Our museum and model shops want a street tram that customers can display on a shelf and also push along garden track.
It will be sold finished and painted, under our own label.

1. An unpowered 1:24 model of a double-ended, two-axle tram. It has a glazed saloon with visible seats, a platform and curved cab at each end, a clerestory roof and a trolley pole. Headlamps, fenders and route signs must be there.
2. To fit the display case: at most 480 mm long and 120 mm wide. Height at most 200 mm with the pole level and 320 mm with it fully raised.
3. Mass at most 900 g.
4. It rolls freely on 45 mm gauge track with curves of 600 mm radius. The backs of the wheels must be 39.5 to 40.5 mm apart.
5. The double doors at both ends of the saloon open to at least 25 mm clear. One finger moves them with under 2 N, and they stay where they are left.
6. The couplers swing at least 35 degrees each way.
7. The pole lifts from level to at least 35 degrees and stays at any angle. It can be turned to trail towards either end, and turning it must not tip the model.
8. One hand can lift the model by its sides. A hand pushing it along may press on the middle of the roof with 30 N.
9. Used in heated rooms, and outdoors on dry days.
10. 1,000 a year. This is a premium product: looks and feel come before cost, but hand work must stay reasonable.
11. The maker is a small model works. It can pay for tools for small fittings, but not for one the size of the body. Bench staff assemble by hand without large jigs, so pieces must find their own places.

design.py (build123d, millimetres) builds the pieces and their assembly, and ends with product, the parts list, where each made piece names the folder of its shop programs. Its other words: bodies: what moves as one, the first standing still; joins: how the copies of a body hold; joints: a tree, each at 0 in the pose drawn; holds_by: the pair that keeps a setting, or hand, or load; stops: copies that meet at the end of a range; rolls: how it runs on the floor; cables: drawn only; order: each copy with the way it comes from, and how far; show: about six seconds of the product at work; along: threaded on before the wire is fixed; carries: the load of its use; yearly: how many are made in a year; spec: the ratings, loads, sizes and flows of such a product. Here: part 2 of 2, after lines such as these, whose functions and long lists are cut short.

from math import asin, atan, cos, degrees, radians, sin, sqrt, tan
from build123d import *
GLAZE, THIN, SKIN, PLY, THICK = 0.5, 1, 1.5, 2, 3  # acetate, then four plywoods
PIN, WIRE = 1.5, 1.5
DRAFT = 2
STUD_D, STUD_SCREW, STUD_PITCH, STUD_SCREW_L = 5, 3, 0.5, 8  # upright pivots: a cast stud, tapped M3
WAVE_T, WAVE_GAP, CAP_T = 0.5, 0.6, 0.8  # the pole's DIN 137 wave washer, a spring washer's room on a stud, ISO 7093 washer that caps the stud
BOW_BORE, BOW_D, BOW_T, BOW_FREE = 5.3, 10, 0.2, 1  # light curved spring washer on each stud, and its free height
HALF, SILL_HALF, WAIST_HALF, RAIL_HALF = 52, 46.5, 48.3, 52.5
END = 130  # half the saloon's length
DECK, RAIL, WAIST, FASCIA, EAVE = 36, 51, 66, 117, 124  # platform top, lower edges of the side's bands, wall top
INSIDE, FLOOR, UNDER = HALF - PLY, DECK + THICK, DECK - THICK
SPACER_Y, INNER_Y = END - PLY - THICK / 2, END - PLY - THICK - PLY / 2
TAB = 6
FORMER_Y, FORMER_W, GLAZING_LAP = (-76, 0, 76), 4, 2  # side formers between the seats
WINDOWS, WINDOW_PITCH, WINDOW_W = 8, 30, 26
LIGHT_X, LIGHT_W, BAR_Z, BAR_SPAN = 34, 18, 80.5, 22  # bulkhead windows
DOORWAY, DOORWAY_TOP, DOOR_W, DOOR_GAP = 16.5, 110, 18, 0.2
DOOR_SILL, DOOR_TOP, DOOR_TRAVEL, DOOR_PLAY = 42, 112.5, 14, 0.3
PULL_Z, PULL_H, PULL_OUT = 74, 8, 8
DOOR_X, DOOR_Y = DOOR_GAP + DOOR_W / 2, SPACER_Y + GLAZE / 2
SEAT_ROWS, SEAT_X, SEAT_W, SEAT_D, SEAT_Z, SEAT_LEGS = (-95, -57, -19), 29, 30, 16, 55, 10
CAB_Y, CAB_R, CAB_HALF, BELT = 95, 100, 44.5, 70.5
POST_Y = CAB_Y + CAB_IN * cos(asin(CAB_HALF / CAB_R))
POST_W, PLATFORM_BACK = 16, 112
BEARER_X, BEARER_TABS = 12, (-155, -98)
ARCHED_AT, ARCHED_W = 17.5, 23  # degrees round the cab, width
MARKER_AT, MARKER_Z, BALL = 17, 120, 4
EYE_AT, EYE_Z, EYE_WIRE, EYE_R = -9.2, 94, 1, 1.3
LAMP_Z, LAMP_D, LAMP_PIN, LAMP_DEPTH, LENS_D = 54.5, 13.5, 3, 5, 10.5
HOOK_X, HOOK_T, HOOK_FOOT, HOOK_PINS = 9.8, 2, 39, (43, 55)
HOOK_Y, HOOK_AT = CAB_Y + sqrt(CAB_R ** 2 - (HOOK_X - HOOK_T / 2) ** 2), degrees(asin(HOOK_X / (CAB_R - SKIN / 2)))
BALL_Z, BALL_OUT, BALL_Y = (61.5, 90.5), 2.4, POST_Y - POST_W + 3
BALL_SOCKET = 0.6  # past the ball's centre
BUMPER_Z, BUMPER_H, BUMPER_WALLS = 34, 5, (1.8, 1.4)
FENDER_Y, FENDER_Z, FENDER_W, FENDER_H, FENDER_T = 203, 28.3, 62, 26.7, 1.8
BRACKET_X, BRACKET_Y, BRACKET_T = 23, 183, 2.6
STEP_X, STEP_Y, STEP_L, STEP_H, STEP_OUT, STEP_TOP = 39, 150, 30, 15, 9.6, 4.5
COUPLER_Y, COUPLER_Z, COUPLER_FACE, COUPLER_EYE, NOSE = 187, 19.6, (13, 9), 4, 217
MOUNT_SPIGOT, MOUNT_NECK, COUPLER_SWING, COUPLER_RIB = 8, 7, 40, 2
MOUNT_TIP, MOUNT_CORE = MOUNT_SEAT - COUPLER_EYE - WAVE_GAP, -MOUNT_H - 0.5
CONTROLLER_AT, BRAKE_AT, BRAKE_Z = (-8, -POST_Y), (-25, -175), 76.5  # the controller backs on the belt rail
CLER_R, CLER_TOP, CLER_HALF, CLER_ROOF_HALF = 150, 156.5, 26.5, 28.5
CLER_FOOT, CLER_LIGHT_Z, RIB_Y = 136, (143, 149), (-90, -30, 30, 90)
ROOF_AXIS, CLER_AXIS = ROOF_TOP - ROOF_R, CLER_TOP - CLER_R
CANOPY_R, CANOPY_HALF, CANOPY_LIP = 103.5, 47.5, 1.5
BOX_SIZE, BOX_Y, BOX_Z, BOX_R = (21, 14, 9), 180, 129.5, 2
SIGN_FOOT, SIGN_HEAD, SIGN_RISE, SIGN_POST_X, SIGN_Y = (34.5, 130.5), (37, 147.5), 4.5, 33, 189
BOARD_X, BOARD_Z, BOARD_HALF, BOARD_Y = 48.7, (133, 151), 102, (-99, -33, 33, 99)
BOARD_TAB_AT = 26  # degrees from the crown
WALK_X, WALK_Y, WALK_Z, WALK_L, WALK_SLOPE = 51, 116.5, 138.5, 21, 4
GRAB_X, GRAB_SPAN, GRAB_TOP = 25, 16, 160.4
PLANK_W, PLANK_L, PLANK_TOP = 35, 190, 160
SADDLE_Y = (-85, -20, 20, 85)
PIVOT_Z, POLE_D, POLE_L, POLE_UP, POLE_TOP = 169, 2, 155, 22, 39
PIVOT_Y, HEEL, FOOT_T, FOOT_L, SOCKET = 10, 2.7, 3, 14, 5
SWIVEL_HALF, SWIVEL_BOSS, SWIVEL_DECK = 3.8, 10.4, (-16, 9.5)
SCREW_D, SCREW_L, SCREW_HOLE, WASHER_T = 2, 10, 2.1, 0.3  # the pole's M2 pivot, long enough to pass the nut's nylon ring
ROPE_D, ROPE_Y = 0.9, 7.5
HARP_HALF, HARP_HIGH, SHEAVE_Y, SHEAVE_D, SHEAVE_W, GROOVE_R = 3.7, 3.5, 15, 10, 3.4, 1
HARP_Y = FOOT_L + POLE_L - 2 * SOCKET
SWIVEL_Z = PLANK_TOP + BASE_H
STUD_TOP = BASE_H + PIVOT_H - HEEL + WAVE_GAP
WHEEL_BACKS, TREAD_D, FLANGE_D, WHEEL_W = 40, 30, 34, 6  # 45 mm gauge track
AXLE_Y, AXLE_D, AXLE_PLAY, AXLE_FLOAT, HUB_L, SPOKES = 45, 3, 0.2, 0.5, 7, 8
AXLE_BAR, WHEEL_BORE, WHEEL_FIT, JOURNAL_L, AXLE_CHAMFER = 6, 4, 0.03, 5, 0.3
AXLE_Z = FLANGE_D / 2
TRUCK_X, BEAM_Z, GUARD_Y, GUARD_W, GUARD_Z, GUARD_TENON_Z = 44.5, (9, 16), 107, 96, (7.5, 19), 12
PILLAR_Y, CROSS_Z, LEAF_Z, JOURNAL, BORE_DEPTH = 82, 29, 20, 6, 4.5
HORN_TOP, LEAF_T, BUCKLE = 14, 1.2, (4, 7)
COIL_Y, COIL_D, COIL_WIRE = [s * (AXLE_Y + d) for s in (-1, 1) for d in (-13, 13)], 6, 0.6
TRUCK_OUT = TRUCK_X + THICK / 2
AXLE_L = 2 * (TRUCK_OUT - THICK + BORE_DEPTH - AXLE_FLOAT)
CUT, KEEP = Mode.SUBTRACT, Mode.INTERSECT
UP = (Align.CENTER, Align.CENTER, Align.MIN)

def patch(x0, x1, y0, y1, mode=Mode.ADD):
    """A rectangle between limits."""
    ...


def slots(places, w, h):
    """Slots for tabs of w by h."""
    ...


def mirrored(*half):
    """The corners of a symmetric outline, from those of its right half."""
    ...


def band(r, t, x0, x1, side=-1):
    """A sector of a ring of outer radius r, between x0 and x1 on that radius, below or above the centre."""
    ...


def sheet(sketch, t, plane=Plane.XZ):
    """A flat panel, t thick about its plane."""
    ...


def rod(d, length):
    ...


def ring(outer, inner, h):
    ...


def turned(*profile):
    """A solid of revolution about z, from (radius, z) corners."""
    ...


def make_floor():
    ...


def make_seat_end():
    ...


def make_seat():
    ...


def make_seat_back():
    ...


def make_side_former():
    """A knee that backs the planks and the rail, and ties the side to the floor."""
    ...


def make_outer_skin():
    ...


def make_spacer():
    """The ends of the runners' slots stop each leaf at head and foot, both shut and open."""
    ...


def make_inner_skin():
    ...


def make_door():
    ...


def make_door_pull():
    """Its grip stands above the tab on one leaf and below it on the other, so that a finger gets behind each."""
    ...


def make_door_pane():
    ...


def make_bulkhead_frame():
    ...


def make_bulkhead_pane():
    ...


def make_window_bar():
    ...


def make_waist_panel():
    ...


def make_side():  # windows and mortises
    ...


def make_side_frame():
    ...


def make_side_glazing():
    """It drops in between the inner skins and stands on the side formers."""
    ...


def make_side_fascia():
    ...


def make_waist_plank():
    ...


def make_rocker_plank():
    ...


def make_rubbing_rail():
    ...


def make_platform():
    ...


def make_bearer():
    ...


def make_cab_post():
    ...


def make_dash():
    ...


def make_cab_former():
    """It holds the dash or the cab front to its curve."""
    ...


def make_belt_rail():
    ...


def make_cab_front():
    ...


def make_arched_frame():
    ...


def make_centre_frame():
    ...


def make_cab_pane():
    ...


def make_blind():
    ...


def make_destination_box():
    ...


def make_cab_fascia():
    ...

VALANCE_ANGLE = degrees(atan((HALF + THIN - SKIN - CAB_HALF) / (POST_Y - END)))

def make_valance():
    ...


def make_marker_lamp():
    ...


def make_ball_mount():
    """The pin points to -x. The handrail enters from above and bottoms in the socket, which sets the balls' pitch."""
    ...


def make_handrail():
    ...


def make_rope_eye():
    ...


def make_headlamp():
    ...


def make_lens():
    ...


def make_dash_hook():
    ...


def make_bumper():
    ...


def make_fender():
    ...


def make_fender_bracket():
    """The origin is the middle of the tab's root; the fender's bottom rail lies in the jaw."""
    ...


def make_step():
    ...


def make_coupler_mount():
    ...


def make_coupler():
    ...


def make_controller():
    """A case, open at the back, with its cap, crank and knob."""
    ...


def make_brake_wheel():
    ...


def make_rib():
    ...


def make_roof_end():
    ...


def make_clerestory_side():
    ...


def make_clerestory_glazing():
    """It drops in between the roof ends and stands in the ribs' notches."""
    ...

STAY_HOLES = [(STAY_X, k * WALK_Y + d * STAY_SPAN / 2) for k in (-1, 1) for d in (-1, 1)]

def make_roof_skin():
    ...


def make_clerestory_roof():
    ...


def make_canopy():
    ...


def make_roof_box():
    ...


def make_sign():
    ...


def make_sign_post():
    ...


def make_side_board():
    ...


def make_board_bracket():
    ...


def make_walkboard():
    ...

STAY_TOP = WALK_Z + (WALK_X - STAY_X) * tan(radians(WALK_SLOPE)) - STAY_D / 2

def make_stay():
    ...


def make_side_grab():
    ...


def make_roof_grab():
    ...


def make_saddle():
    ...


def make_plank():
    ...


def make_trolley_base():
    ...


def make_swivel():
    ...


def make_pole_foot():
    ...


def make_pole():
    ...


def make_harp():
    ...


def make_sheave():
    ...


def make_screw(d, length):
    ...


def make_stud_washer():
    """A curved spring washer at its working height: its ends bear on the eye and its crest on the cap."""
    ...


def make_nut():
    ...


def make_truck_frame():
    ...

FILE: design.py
def make_cross_member():
    with BuildSketch() as s:
        patch(THICK - TRUCK_OUT, TRUCK_OUT - THICK, CROSS_Z - 5, DECK)
        patch(-TRUCK_OUT, TRUCK_OUT, CROSS_Z - TAB / 2, CROSS_Z + TAB / 2)
    return sheet(s.sketch, THICK)

def make_guard_board():
    with BuildSketch() as s:
        patch(-GUARD_W / 2, GUARD_W / 2, *GUARD_Z)
        fillet(s.vertices(), 1.5)
        slots([(-TRUCK_X, GUARD_TENON_Z), (TRUCK_X, GUARD_TENON_Z)], THICK, THICK)
    return sheet(s.sketch, PLY)


def axle_box_casting():
    with BuildPart() as part:
        with BuildSketch(Plane.YZ):
            Polygon(*mirrored((5.5, -7), (6.5, 6), (6.5, HORN_TOP)), align=None)  # horn plate
        extrude(amount=1.5, taper=DRAFT)
        with BuildSketch(Plane.YZ):
            RectangleRounded(8, 9, 1.5)
        extrude(amount=3.5, taper=2 * DRAFT)
        fillet(part.faces().filter_by(Axis.X).sort_by(Axis.X)[1].inner_wires()[0].edges(), 0.4)
        with BuildSketch(Plane.YZ):
            Circle(JOURNAL / 2)
        extrude(amount=-THICK)
        with Locations(Plane.YZ.offset(-THICK)):
            Cone(1.3, 1.1, BORE_DEPTH - 0.5, align=UP, mode=CUT)  # cored lead for the drill
    return part.part


def make_axle_box():
    with BuildPart() as part:
        add(axle_box_casting())
        with Locations(Plane.YZ.offset(-THICK).reverse()):
            Hole((AXLE_D + AXLE_PLAY) / 2, BORE_DEPTH)
    return part.part


def make_leaf_spring():
    """A dummy, like the coils: the truck is rigid."""
    camber = 60
    with BuildPart() as part:
        for k, half in enumerate((16, 13, 10, 7)):
            with BuildSketch(Plane.YZ):
                with Locations((0, camber + 2 * LEAF_T)):
                    add(band(camber + (k + 1) * LEAF_T, (k + 1) * LEAF_T, -half, half))
            extrude(amount=2.8 - 0.3 * k)
        with BuildSketch(Plane.YZ):
            Rectangle(*BUCKLE)
        extrude(amount=3.3, taper=DRAFT)
        with BuildSketch(Plane.YZ):
            Circle(THICK / 2)
        extrude(amount=-PLY)
    return part.part


def wheel_casting():
    flange, tread = FLANGE_D / 2, TREAD_D / 2
    with BuildPart() as part:
        add(turned((tread - 2.4, 0), (flange, 0), (flange, 0.8), (tread + 0.2, 1.6), (tread, WHEEL_W), (tread - 2, WHEEL_W)))
        Cone(4, 3.7, HUB_L, align=UP)
        with BuildSketch():
            with PolarLocations(tread / 2, SPOKES):
                Rectangle(tread - 3, 2)
        extrude(amount=3.5, taper=2 * DRAFT)
        Cone(1.3, 1.65, HUB_L, align=UP, mode=CUT)  # cored lead for the drill
    return part.part


def make_wheel():
    with BuildPart() as part:
        add(wheel_casting())
        Hole(WHEEL_BORE / 2)
    return part.part


AXLE_END = [(AXLE_D / 2 - AXLE_CHAMFER, AXLE_L / 2), (AXLE_D / 2, AXLE_L / 2 - AXLE_CHAMFER), (AXLE_D / 2, AXLE_L / 2 - JOURNAL_L),
            ((WHEEL_BORE - WHEEL_FIT) / 2, AXLE_L / 2 - JOURNAL_L - 1), ((WHEEL_BORE - WHEEL_FIT) / 2, WHEEL_BACKS / 2), (AXLE_BAR / 2, WHEEL_BACKS / 2)]


def make_axle():
    """The wheels are glued against its shoulders, which square them and set the gauge."""
    return turned(*[(r, -z) for r, z in [(0, AXLE_L / 2), *AXLE_END]], *AXLE_END[::-1], (0, AXLE_L / 2))


COIL_L = DECK - BEAM_Z[1]


def make_coil_spring():
    return ring(COIL_D, COIL_D - 2 * COIL_WIRE, COIL_L)


# Places

def both(piece, *places):
    """Copies at the given places, then at the same places turned to the other end or side."""
    return [Rot(Z=turn) * place * piece for turn in (0, 180) for place in places or [Pos()]]


def pair(x, y, z=0):
    return [Pos(x, y, z), Pos(-x, y, z)]


def handed(x, y, z=0):
    """A place on the right, and one on the left for the piece turned about."""
    return [Pos(x, y, z), Pos(-x, y, z) * Rot(Z=180)]


def cab(angle=0):
    return Pos(0, -CAB_Y) * Rot(Z=angle)


def on_cab(angle, z, r=CAB_R):
    """On the cab's curve, with z pointing out."""
    return cab(angle) * Pos(0, -r, z) * Rot(X=90)


SEATS = [Pos(x, y) for y in SEAT_ROWS for x in (SEAT_X, -SEAT_X)]
WALKS = [Pos(WALK_X, y, WALK_Z) * Rot(Y=WALK_SLOPE) for y in (-WALK_Y, WALK_Y)]
POLE = Pos(0, -PIVOT_Y, PIVOT_Z) * Rot(X=-POLE_UP)
SHEAVE = POLE * Pos(0, -HARP_Y - SHEAVE_Y) * Rot(Y=90)
PIVOT = Pos(0, -PIVOT_Y, PIVOT_Z) * Rot(Y=90)
CLAMP = PIVOT * Rot(X=180) * Pos(Z=FOOT_T / 2)
BASE_STUD, MOUNT_STUD = Pos(Z=PLANK_TOP + STUD_TOP), Pos(0, -COUPLER_Y, UNDER + MOUNT_TIP) * Rot(X=180)

if __name__ == "__main__":
    wave, cap, stud_screw = Pos(Z=-WAVE_GAP) * make_stud_washer(), ring(9, 3.2, CAP_T), Pos(Z=CAP_T) * make_screw(STUD_SCREW, STUD_SCREW_L)
    assembly = Compound(children=[
        Pos(Z=DECK + THICK / 2) * make_floor(),  # Floor-1
        *both(make_seat_end(), *[at * Pos(d, 0) for at in SEATS for d in (-SEAT_LEGS, SEAT_LEGS)]),  # Seat end
        *both(make_seat(), *[at * Pos(0, -1, SEAT_Z + PLY / 2) for at in SEATS]),  # Seat
        *both(make_seat_back(), *[at * Pos(0, SEAT_D / 2 - 1 - PLY / 2) for at in SEATS]),  # Seat back
        *both(make_side_former(), *[Pos(0, y) for y in FORMER_Y]),  # Side former
        *both(make_inner_skin(), Pos(0, -INNER_Y)),  # Inner skin
        *both(make_spacer(), Pos(0, -SPACER_Y)),  # Spacer
        *both(make_outer_skin(), Pos(0, PLY / 2 - END)),  # Outer skin
        *both(make_door(), *handed(DOOR_X, -DOOR_Y)),  # Door
        *both(make_door_pane(), *pair(DOOR_X, (SKIN + GLAZE) / 2 - DOOR_Y)),  # Door pane
        *both(make_door_pull(), *[Pos(k * (DOOR_GAP + SKIN / 2), -DOOR_Y - SKIN / 2, PULL_Z) * Rot(Y=90 - 90 * k) for k in (1, -1)]),  # Door pull
        *both(make_bulkhead_frame(), *pair(LIGHT_X, -END - THIN / 2)),  # Bulkhead frame
        *both(make_bulkhead_pane(), *pair(LIGHT_X, (PLY + GLAZE) / 2 - INNER_Y)),  # Bulkhead pane
        *both(make_window_bar(), *pair(LIGHT_X, -END, BAR_Z)),  # Window bar
        *both(make_waist_panel(), *handed(0, -END - THIN / 2)),  # Waist panel
        *both(make_side(), Pos(HALF - PLY / 2, 0)),  # Side
        *both(make_side_frame(), *[Pos(INSIDE + SKIN / 2, 0) * at for at in GridLocations(0, WINDOW_PITCH, 1, WINDOWS)]),  # Side frame
        *both(make_side_glazing(), Pos(INSIDE - GLAZE / 2, 0)),  # Side glazing
        *both(make_side_fascia(), Pos(HALF + THIN / 2, 0)),  # Side fascia
        *both(make_waist_plank()),  # Waist plank
        *both(make_rocker_plank()),  # Rocker plank
        *both(make_rubbing_rail(), Pos(Z=RAIL + PLY / 2)),  # Rubbing rail
        *both(make_platform(), Pos(Z=DECK - THICK / 2)),  # Platform
        *both(make_bearer(), *pair(BEARER_X, 0)),  # Bearer
        *both(make_controller(), Pos(*CONTROLLER_AT, DECK)),  # Controller
        *both(make_brake_wheel(), Pos(*BRAKE_AT, BRAKE_Z)),  # Brake wheel
        *both(make_cab_post(), *pair(CAB_HALF - PLY / 2, POST_W / 2 - POST_Y)),  # Cab post
        *both(make_cab_former(), *[cab() * Pos(Z=z - SKIN / 2) for z in (BELT, BELT + THICK + SKIN, EAVE)]),  # Cab former
        *both(make_dash(), cab()),  # Dash
        *both(make_belt_rail(), cab() * Pos(Z=BELT + THICK / 2)),  # Belt rail
        *both(make_cab_front(), cab()),  # Cab front
        *both(make_arched_frame(), cab(ARCHED_AT), cab(-ARCHED_AT)),  # Arched frame
        *both(make_centre_frame(), cab()),  # Centre frame
        *both(make_cab_pane(), cab(ARCHED_AT), cab(), cab(-ARCHED_AT)),  # Cab pane
        *both(make_blind(), cab()),  # Blind
        *both(make_destination_box(), cab()),  # Destination box
        *both(make_cab_fascia(), cab()),  # Cab fascia
        *both(make_valance(), *[Pos(k * CAB_HALF, -POST_Y) * Rot(Z=-k * VALANCE_ANGLE) * Pos(k * SKIN / 2, (POST_Y - END) / 2) for k in (1, -1)]),  # Valance
        *both(make_marker_lamp(), on_cab(-MARKER_AT, MARKER_Z, CAB_R + THIN)),  # Red marker
        *both(make_marker_lamp(), on_cab(MARKER_AT, MARKER_Z, CAB_R + THIN)),  # Green marker
        *both(make_rope_eye(), on_cab(EYE_AT, EYE_Z)),  # Rope eye
        *both(make_headlamp(), on_cab(0, LAMP_Z)),  # Headlamp
        *both(make_lens(), on_cab(0, LAMP_Z, CAB_R + LAMP_DEPTH - 1)),  # Lens
        *both(make_dash_hook(), *pair(HOOK_X, -HOOK_Y)),  # Dash hook

        *both(make_ball_mount(), *[at * Pos(Z=z) * Rot(X=turn) for at in handed(CAB_HALF + BALL_OUT, -BALL_Y) for z, turn in zip(BALL_Z, (0, 180))]),  # Ball mount
        *both(make_handrail(), *pair(CAB_HALF + BALL_OUT, -BALL_Y, BALL_Z[0] - BALL_SOCKET)),  # Handrail
        *both(make_bumper(), cab() * Pos(Z=BUMPER_Z)),  # Bumper
        *both(make_fender_bracket(), *pair(BRACKET_X, -BRACKET_Y, UNDER)),  # Fender bracket
        *both(make_fender(), Pos(0, -FENDER_Y, FENDER_Z)),  # Fender
        *both(make_step(), *handed(STEP_X, -STEP_Y, UNDER)),  # Step

        *both(make_coupler_mount(), Pos(0, -COUPLER_Y, UNDER)),  # Coupler mount
        *both(make_coupler(), Pos(0, -COUPLER_Y, COUPLER_Z)),  # Coupler
        *both(wave, MOUNT_STUD),  # Coupler washer
        *both(cap, MOUNT_STUD),  # Coupler cap
        *both(stud_screw, MOUNT_STUD),  # Coupler screw
        *both(make_rib(), *[Pos(0, y) for y in RIB_Y[:2]]),  # Rib
        *both(make_roof_end(), Pos(0, THICK / 2 - END)),  # Roof end
        *both(make_clerestory_side(), Pos(CLER_HALF - PLY / 2, 0)),  # Clerestory side
        *both(make_clerestory_glazing(), Pos(CLER_HALF - PLY - GLAZE / 2, 0)),  # Clerestory glazing
        *both(make_roof_skin(), Pos(Z=ROOF_AXIS)),  # Roof skin
        Pos(Z=CLER_AXIS) * make_clerestory_roof(),  # Clerestory roof-1
        *both(make_canopy()),  # Canopy
        *both(make_roof_box(), Pos(0, -BOX_Y, BOX_Z + BOX_SIZE[2] / 2)),  # Roof box
        *both(make_sign_post(), *pair(SIGN_POST_X, -SIGN_Y)),  # Sign post
        *both(make_sign(), Pos(0, -SIGN_Y - PLY / 2)),  # Sign
        *both(make_board_bracket(), *[Pos(0, y) for y in BOARD_Y]),  # Board bracket
        *both(make_side_board(), Pos(BOARD_X + PLY / 2, 0)),  # Side board
        *both(make_stay(), *[Pos(x, y, STAY_TOP) for x, y in STAY_HOLES]),  # Stay
        *both(make_walkboard(), *[at * Pos(Z=PLY / 2) for at in WALKS]),  # Walkboard
        *both(make_side_grab(), *[at * Pos(Z=-WIRE / 2) for at in WALKS]),  # Side grab
        *both(make_roof_grab(), *pair(GRAB_X, -WALK_Y, GRAB_TOP - WIRE / 2)),  # Roof grab
        *both(make_saddle(), *[Pos(0, y) for y in SADDLE_Y[:2]]),  # Saddle
        Pos(Z=PLANK_TOP - PLY / 2) * make_plank(),  # Plank-1
        Pos(Z=PLANK_TOP) * make_trolley_base(),  # Trolley base-1
        Pos(Z=SWIVEL_Z) * make_swivel(),  # Swivel-1
        BASE_STUD * wave,  # Swivel washer-1
        BASE_STUD * cap,  # Swivel cap-1
        BASE_STUD * stud_screw,  # Swivel screw-1
        POLE * make_pole_foot(),  # Pole foot-1
        PIVOT * Pos(Z=SWIVEL_HALF) * make_screw(SCREW_D, SCREW_L),  # Pivot screw-1
        CLAMP * ring(5, 2.2, WAVE_T),  # Wave washer-1
        CLAMP * Pos(Z=WAVE_T) * ring(5, 2.2, WASHER_T),  # Pivot washer-1
        CLAMP * Pos(Z=WAVE_T + WASHER_T) * make_nut(),  # Nut-1
        POLE * Pos(0, SOCKET - FOOT_L) * Rot(X=90) * make_pole(),  # Pole-1
        POLE * Pos(0, -HARP_Y) * make_harp(),  # Harp-1
        SHEAVE * make_sheave(),  # Sheave-1
        SHEAVE * Pos(Z=-4) * rod(PIN, 8),  # Sheave pin-1
        *both(make_truck_frame(), Pos(TRUCK_X, 0)),  # Truck frame
        *both(make_cross_member(), Pos(0, -PILLAR_Y)),  # Cross member
        *both(make_guard_board(), Pos(0, -GUARD_Y)),  # Guard board
        *both(make_axle_box(), *[Pos(TRUCK_OUT, y, AXLE_Z) for y in (-AXLE_Y, AXLE_Y)]),  # Axle box
        *both(make_leaf_spring(), *[Pos(TRUCK_OUT, y, LEAF_Z) for y in (-PILLAR_Y, PILLAR_Y)]),  # Leaf spring
        *both(make_coil_spring(), *[Pos(TRUCK_X, y, BEAM_Z[1]) for y in COIL_Y]),  # Coil spring
        *both(make_axle(), Pos(0, -AXLE_Y, AXLE_Z) * Rot(Y=90)),  # Axle
        *both(make_wheel(), *[at * Rot(Y=90) for at in handed(WHEEL_BACKS / 2, -AXLE_Y, AXLE_Z)]),  # Wheel
    ])

WHITE, GREEN, ORANGE, BLUE = "#f1efea paint", "#0d5226 paint", "#f2702e paint", "#25305f paint"
BROWN, TAN, BLACK, IRON, SILVER = "#38231e paint", "#8a4e36 paint", "#1e1c1c paint", "#4a4c50 paint", "#b9bcc0 paint"
MADE = {  # material and finish: copies of each piece
    ("plywood", WHITE): {"Outer skin": 2, "Side": 2, "Cab post": 4, "Cab former": 6, "Belt rail": 2, "Cab front": 2, "Rib": 4},
    ("plywood", GREEN): {"Waist panel": 4, "Side fascia": 2, "Dash": 2, "Cab fascia": 2, "Valance": 4},
    ("plywood", BROWN): {"Floor": 1, "Inner skin": 2, "Spacer": 2, "Door": 4, "Door pull": 4, "Bulkhead frame": 4, "Side frame": 16, "Rubbing rail": 2,
                         "Side former": 6, "Platform": 2, "Arched frame": 4, "Centre frame": 2},
    ("plywood", TAN): {"Seat end": 24, "Seat": 12, "Seat back": 12, "Destination box": 2, "Guard board": 2},
    ("plywood", BLACK): {"Bearer": 4, "Blind": 2, "Truck frame": 2, "Cross member": 2},
    ("plywood", ORANGE): {"Roof end": 2, "Clerestory side": 2, "Roof skin": 2, "Clerestory roof": 1, "Roof box": 2, "Board bracket": 8, "Walkboard": 4,
                          "Saddle": 4, "Plank": 1},
    ("plywood", BLUE): {"Sign": 2, "Sign post": 4, "Side board": 2},
    ("spruce", WHITE): {"Rocker plank": 2},
    ("spruce", GREEN): {"Waist plank": 2},
    ("MDF", ORANGE): {"Canopy": 2},
    ("acetate", "clear"): {"Door pane": 4, "Bulkhead pane": 4, "Side glazing": 2, "Cab pane": 6, "Lens": 2, "Clerestory glazing": 2},
    ("zinc", IRON): {"Controller": 2, "Brake wheel": 2, "Bumper": 2, "Fender bracket": 4, "Step": 4, "Coupler mount": 2, "Coupler": 2, "Trolley base": 1,
                     "Swivel": 1, "Axle box": 4, "Leaf spring": 4, "Wheel": 4},
    ("zinc", "#6c737c paint"): {"Fender": 2},
    ("zinc", SILVER): {"Headlamp": 2, "Ball mount": 8},
    ("zinc", BLACK): {"Dash hook": 4},
    ("zinc", BROWN): {"Pole foot": 1, "Harp": 1},
    ("zinc", "#d8222a paint"): {"Red marker": 2},
    ("zinc", "#6a9c30 paint"): {"Green marker": 2},
    ("brass C260", BLACK): {"Window bar": 4},
    ("brass C260", ORANGE): {"Stay": 8, "Side grab": 4, "Roof grab": 4},
    ("spring steel", BLACK): {"Handrail": 4},
    ("spring steel", BROWN): {"Pole": 1},
    ("aluminium 6061-T6", BROWN): {"Sheave": 1},
    ("brass C360", IRON): {"Axle": 2},
    ("stainless steel 304", IRON): {"Coil spring": 8},
}
CAP = "large or penny washer ISO7093 M3, 9 x 0.8, zinc steel"
BOW = f"curved spring washer {BOW_BORE} x {BOW_D} x {BOW_T}, for 5 mm shaft, free height {BOW_FREE}, 12 N"
BOUGHT = {"Swivel washer": (BOW, 1), "Swivel cap": (CAP, 1), "Swivel screw": ("ISO4762 M3x8", 1),
          "Coupler washer": (BOW, 2), "Coupler cap": (CAP, 2), "Coupler screw": ("ISO4762 M3x8", 2),
          "Pivot screw": ("ISO4762 M2x10", 1), "Wave washer": ("DIN137 M2", 1), "Pivot washer": ("ISO7089 M2", 1), "Nut": ("ISO10511 M2", 1),
          "Sheave pin": ("ISO2338 1.5x8", 1)}
COUNT = {**{name: n for group in MADE.values() for name, n in group.items()}, **{name: n for name, (size, n) in BOUGHT.items()}, "Rope eye": 2}
PIECES = {name: {"folder": "marker_lamp" if "marker" in name else name.lower().replace(" ", "_"), "material": material, "finish": finish}
          for (material, finish), group in MADE.items() for name in group}
PIECES |= {name: {"bought": size} for name, (size, n) in BOUGHT.items()}
PIECES["Rope eye"] = {"bought": "brass eye pin 1 x 3", "material": "brass", "finish": "brass", "grams": 0.07}
for name in ("Swivel washer", "Coupler washer"):
    PIECES[name] |= {"material": "spring steel", "finish": "blackened steel", "grams": 0.09, "flexible": True}
for name in ("Swivel cap", "Coupler cap"):
    PIECES[name] |= {"material": "mild steel", "finish": "zinc steel", "grams": 0.35}
for name, mouth, end in (("Trolley base", STUD_TOP, 0), ("Coupler mount", MOUNT_TIP, MOUNT_CORE)):
    PIECES[name]["threads"] = [{"male": False, "d": STUD_SCREW, "pitch": STUD_PITCH, "from": [0, 0, mouth], "to": [0, 0, end]}]

GLUED = {  # each copy is glued to its own share of the copies of the other piece
    "Floor": ["Seat end", "Side former", "Inner skin", "Spacer", "Rocker plank", "Platform", "Bearer", "Truck frame", "Cross member"],
    "Seat end": ["Seat", "Seat back"],
    "Seat": ["Seat back"],
    "Side former": ["Side", "Waist plank", "Rocker plank"],
    "Rubbing rail": ["Waist plank", "Rocker plank"],
    "Inner skin": ["Spacer", "Bulkhead pane"],
    "Outer skin": ["Spacer", "Bulkhead frame", "Window bar", "Waist panel", "Roof end"],
    "Door": ["Door pane", "Door pull"],
    "Side": ["Side frame", "Side glazing", "Side fascia", "Waist plank", "Roof skin"],
    "Side glazing": ["Side frame"],
    "Platform": ["Spacer", "Bearer", "Controller", "Brake wheel", "Cab post", "Dash", "Fender bracket", "Step", "Coupler mount"],
    "Dash": ["Belt rail", "Headlamp", "Dash hook", "Bumper"],
    "Belt rail": ["Cab post", "Cab front"],
    "Cab front": ["Arched frame", "Centre frame", "Cab pane", "Blind", "Cab fascia", "Rope eye", "Red marker", "Green marker"],
    "Blind": ["Destination box"],
    "Headlamp": ["Lens"],
    "Ball mount": ["Cab post", "Handrail"],
    "Fender": ["Fender bracket", "Dash hook"],
    "Canopy": ["Roof end", "Cab front", "Cab post", "Valance", "Roof box", "Sign post"],
    "Sign": ["Sign post"],
    "Clerestory side": ["Clerestory glazing", "Walkboard"],
    "Clerestory roof": ["Rib", "Roof end", "Roof grab", "Saddle"],
    "Roof skin": ["Board bracket", "Stay"],
    "Side board": ["Board bracket"],
    "Walkboard": ["Stay", "Side grab"],
    "Plank": ["Saddle", "Trolley base"],
    "Pole": ["Pole foot", "Harp"],
    "Harp": ["Sheave pin"],
    "Truck frame": ["Axle box", "Leaf spring"],
    "Axle": ["Wheel"],
}
CROSSED = {  # lengthwise pieces, glued to every copy of the crosswise ones
    "Side": ["Inner skin", "Rib"], "Waist plank": ["Spacer"], "Rocker plank": ["Spacer"], "Rubbing rail": ["Outer skin"],
    "Clerestory side": ["Rib", "Roof end"], "Roof skin": ["Rib", "Roof end"], "Truck frame": ["Cross member", "Guard board"],
}
FORMED = (("Dash", "Belt rail"), ("Cab front", "Belt rail"), ("Cab front", "Canopy"))  # glued to a cab's formers, from the lowest up


def copies(name):
    return [f"{name}-{k + 1}" for k in range(COUNT[name])]


def shared(a, b):
    n = max(COUNT[a], COUNT[b])
    return [[copies(a)[k * COUNT[a] // n], copies(b)[k * COUNT[b] // n], "glue"] for k in range(n)]


def step(names, way, travel=60):
    return {"put": names, "from": list(way), "travel": travel}


def put(name, *ways):
    """Steps that bring the copies of the front or right half in along the ways, and the others along the same ways turned about."""
    ways = [*ways, *[(-x, -y, z) for x, y, z in ways]]
    each = [ways[k * len(ways) // COUNT[name]] for k in range(COUNT[name])]
    return [step([c for c, w in zip(copies(name), each) if w == way], way, 160 if way[2] else 100) for way in dict.fromkeys(each)]


def puts(way, *names):
    return [s for name in names for s in put(name, way)]


def half(name, n):
    """The copies of the first or second half of the car."""
    return copies(name)[(n - 1) * COUNT[name] // 2:n * COUNT[name] // 2]


def aside(first, *additions):
    """A group that is built on its first copy; additions are pairs of copies and their way in."""
    return {"group": first, "steps": [{"put": [first]}, *[step(names, way, 100) for names, way in additions]]}


def unit(first, way, *additions):
    """A group, built aside and then brought in along the way."""
    return [aside(first, *additions), step([f"@{first}"], way, 100)]


def outward(angle):
    return (sin(radians(angle)), -cos(radians(angle)), 0)


ABOVE, BELOW, AHEAD, RIGHT, LEFT = (0, 0, 1), (0, 0, -1), (0, -1, 0), (1, 0, 0), (-1, 0, 0)
ALONG_POLE = (0, -cos(radians(POLE_UP)), sin(radians(POLE_UP)))
CORNERS = [(1, 1, -1), (2, -1, -1), (3, -1, 1), (4, 1, 1)]  # number, side, end
ENDS = [(1, -1), (2, 1)]
ORDER = [
    {"put": ["Floor-1"]},
    *puts(BELOW, "Platform", "Bearer"),
    *puts(ABOVE, "Seat end", "Seat", "Seat back", "Side former", "Inner skin", "Bulkhead pane", "Spacer"),
    *[s for n, side, end in CORNERS for s in unit(f"Door-{n}", (0, end, 0), ([f"Door pane-{n}"], (0, -end, 0)), ([f"Door pull-{n}"], (0, end, 0)))],
    *[s for n, end in ENDS for s in unit(f"Outer skin-{n}", (0, end, 0), *[(half(name, n), (0, end, 0)) for name in ("Bulkhead frame", "Window bar", "Waist panel")])],
    *puts(RIGHT, "Side"), *puts(ABOVE, "Side glazing"), *puts(RIGHT, "Side frame"),
    *puts(RIGHT, "Waist plank", "Rubbing rail", "Rocker plank"),
    *puts(ABOVE, "Controller", "Cab post"),
    *puts(AHEAD, "Cab former", "Belt rail", "Dash"),
    *[s for n, end in ENDS for s in unit(f"Cab front-{n}", (0, end, 0), (half("Cab pane", n), (0, -end, 0)))],
    *puts(AHEAD, "Arched frame", "Centre frame", "Blind", "Destination box", "Cab fascia"),
    *puts(ABOVE, "Brake wheel", "Rib", "Roof end", "Clerestory side", "Clerestory glazing", "Roof skin", "Canopy", "Roof box", "Sign post"),
    *puts(RIGHT, "Side fascia"), *put("Valance", RIGHT, LEFT), *puts(AHEAD, "Sign"),
    *put("Board bracket", (sin(radians(BOARD_TAB_AT)), 0, cos(radians(BOARD_TAB_AT)))), *puts(ABOVE, "Side board", "Stay"),
    *[s for n, side, end in CORNERS for s in unit(f"Walkboard-{n}", ABOVE, ([f"Side grab-{n}"], BELOW))],
    *puts(ABOVE, "Clerestory roof", "Roof grab"), *unit("Plank-1", ABOVE, (copies("Saddle"), BELOW)),
    *[aside(f"Axle-{n}", ([f"Wheel-{2 * n - 1}"], (-end, 0, 0)), ([f"Wheel-{2 * n}"], (end, 0, 0))) for n, end in ENDS],
    *unit("Truck frame-1", BELOW, (copies("Axle box")[:2], RIGHT), (copies("Cross member"), LEFT), (["@Axle-1"], LEFT), (["@Axle-2"], LEFT),
          (["Truck frame-2"], LEFT), (copies("Axle box")[2:], LEFT), (half("Leaf spring", 1), RIGHT), (half("Leaf spring", 2), LEFT),
          *[([f"Guard board-{n}"], (0, end, 0)) for n, end in ENDS], (copies("Coil spring"), ABOVE)),
    *puts(AHEAD, "Bumper", "Headlamp", "Lens", "Dash hook"),
    *put("Red marker", outward(-MARKER_AT)), *put("Green marker", outward(MARKER_AT)), *put("Rope eye", outward(EYE_AT)),
    *puts(BELOW, "Step", "Fender bracket", "Coupler mount", "Coupler", "Coupler washer", "Coupler cap", "Coupler screw"),
    *[{"put": [f"Fender-{n}"], "path": [[0, 0, 8], [0, 40 * end, 0]]} for n, end in ENDS],
    *[s for n, side, end in CORNERS for s in unit(f"Ball mount-{2 * n - 1}", (side, 0, 0), ([f"Handrail-{n}"], ABOVE), ([f"Ball mount-{2 * n}"], ABOVE))],
    *unit("Trolley base-1", ABOVE, *[([f"{name}-1"], way) for way, names in (
        (ABOVE, ("Swivel", "Swivel washer", "Swivel cap", "Swivel screw", "Pole foot")), (RIGHT, ("Pivot screw",)), (LEFT, ("Wave washer", "Pivot washer", "Nut")),
        (ALONG_POLE, ("Pole", "Harp", "Sheave")), (RIGHT, ("Sheave pin",))) for name in names]),
]
ROPE = [*[("pole", (POLE * Pos(0, -HARP_Y - ROPE_Y, z)).position, (x, -0.35, -1)) for x, z in ((0, HARP_HIGH + ROPE_D), (-0.12, -HARP_HIGH))],
        ("car", (-10.3, -SIGN_Y - 4, SIGN_HEAD[1] + SIGN_RISE), (-0.12, -0.3, -1)),
        ("car", (-14.8, -CAB_Y - CANOPY_R - 0.5, EAVE + 1), (-0.12, 0, -1)), ("car", on_cab(EYE_AT + 0.8, EYE_Z + 2.2, CAB_R + 1.8).position, (0, 0, -1))]
STOPPER = [("pole", (POLE * Pos(x, y - HARP_Y - ROPE_Y, HARP_HIGH + z)).position, way)
           for x, y, z, way in ((0, 0, 1, (1, 0, 0.5)), (0.9, 0.5, 0.6, (0, 1, 0)), (-0.9, 0.6, 0.6, (-0.5, -1, 0)), (0.3, -1, 0.6, (1, 0, 0)))]
TAIL = [("car", on_cab(EYE_AT + turn, EYE_Z + up, CAB_R + out).position, way)  # loose through the eye, so that it slips out
        for turn, up, out, way in ((0.8, 2.2, 1.8, (0, 0, -1)), (0, 0, 1.8, (-1, 0.16, 0)), (-0.8, -2.2, 1.8, (0, 0, -1)), (-0.85, -12, 0.8, (0, 0, -1)))]

product = {
    "name": "Model tram, 1:24",
    "yearly": 1000,
    "pieces": PIECES,
    "bodies": {
        "car": ["Floor-1"],
        "front wheels": ["Axle-1", "Wheel-1", "Wheel-2"],
        "rear wheels": ["Axle-2", "Wheel-3", "Wheel-4"],
        **{f"door {n}": [f"Door-{n}", f"Door pane-{n}", f"Door pull-{n}"] for n, side, end in CORNERS},
        **{f"coupler {n}": [f"Coupler-{n}"] for n, end in ENDS},
        "swivel": ["Swivel-1", "Pivot screw-1", "Wave washer-1", "Pivot washer-1", "Nut-1"],
        "pole": ["Pole foot-1", "Pole-1", "Harp-1", "Sheave pin-1"],
        "sheave": ["Sheave-1"],
    },
    "joins": [*[j for a, others in GLUED.items() for b in others for j in shared(a, b)],
              *[[p, q, "glue"] for a, others in CROSSED.items() for b in others for p in copies(a) for q in copies(b)],
              *[[former, other, "glue"] for n, end in ENDS for former, carried in zip(half("Cab former", n), FORMED)
                for name in ("Cab post", *carried) for other in half(name, n)]],
    "joints": [
        *[{"name": f"{end} axle", "type": "hinge", "on": "car", "moves": f"{end} wheels", "at": [0, y, AXLE_Z], "axis": [1, 0, 0]}
          for end, y in (("front", -AXLE_Y), ("rear", AXLE_Y))],
        # the doors have no catch: friction keeps them where they are left
        *[{"name": f"door {n}", "type": "slide", "on": "car", "moves": f"door {n}", "at": [side * DOOR_X, end * DOOR_Y, FLOOR], "axis": [side, 0, 0],
           "range": [0, DOOR_TRAVEL]} for n, side, end in CORNERS],
        *[{"name": f"coupler {n}", "type": "hinge", "on": "car", "moves": f"coupler {n}", "at": [0, end * COUPLER_Y, COUPLER_Z], "axis": [0, 0, 1],
           "range": [-COUPLER_SWING, COUPLER_SWING], "holds_by": [f"Coupler washer-{n}", f"Coupler-{n}"]} for n, end in ENDS],
        # the rope slips out of its eye when the pole is swung round or raised further; it is drawn threaded
        {"name": "swing", "type": "hinge", "on": "car", "moves": "swivel", "at": [0, 0, SWIVEL_Z], "axis": [0, 0, 1],
         "holds_by": ["Swivel washer-1", "Swivel-1"]},
        {"name": "lift", "type": "hinge", "on": "swivel", "moves": "pole", "at": PIVOT.position, "axis": [-1, 0, 0], "range": [-POLE_UP, POLE_TOP - POLE_UP],
         "holds_by": ["Wave washer-1", "Pole foot-1"]},
        {"name": "sheave", "type": "hinge", "on": "pole", "moves": "sheave", "at": SHEAVE.position, "axis": [1, 0, 0]},
    ],
    "stops": [*[{"joint": f"door {n}", "at": at, "between": [f"Door-{n}", f"Spacer-{(n + 1) // 2}"]} for n, side, end in CORNERS for at in (0, DOOR_TRAVEL)],
              *[{"joint": f"coupler {n}", "at": k * COUPLER_SWING, "between": [f"Coupler-{n}", f"Coupler mount-{n}"]} for n, end in ENDS for k in (-1, 1)],
              *[{"joint": "lift", "at": at, "between": ["Pole foot-1", "Swivel-1"]} for at in (-POLE_UP, POLE_TOP - POLE_UP)]],
    "rolls": {"along": [0, -1, 0], "wheels": [["front axle", "Wheel-1"], ["rear axle", "Wheel-3"]]},
    "carries": [{"on": ["Clerestory roof-1"], "newtons": 30}],  # a hand that pushes the car along
    "cables": [{"d": ROPE_D, "finish": "#3a2418 cotton", "through": cord} for cord in (ROPE, STOPPER, TAIL)],
    "order": ORDER,

    "show": [
        {"move": {"roll": 120}, "seconds": 2},
        {"move": {"coupler 1": COUPLER_SWING / 2, **{f"door {n}": DOOR_TRAVEL for n, side, end in CORNERS}}, "seconds": 1},
        {"move": {"lift": 2 - POLE_UP}, "seconds": 1},
        {"move": {"lift": 0, "coupler 1": 0, **{f"door {n}": 0 for n, side, end in CORNERS}}, "seconds": 1},
        {"move": {"roll": 0}, "seconds": 1.5},
    ],
    "spec": {"size": [108, 434, None], "grams": 700},
}
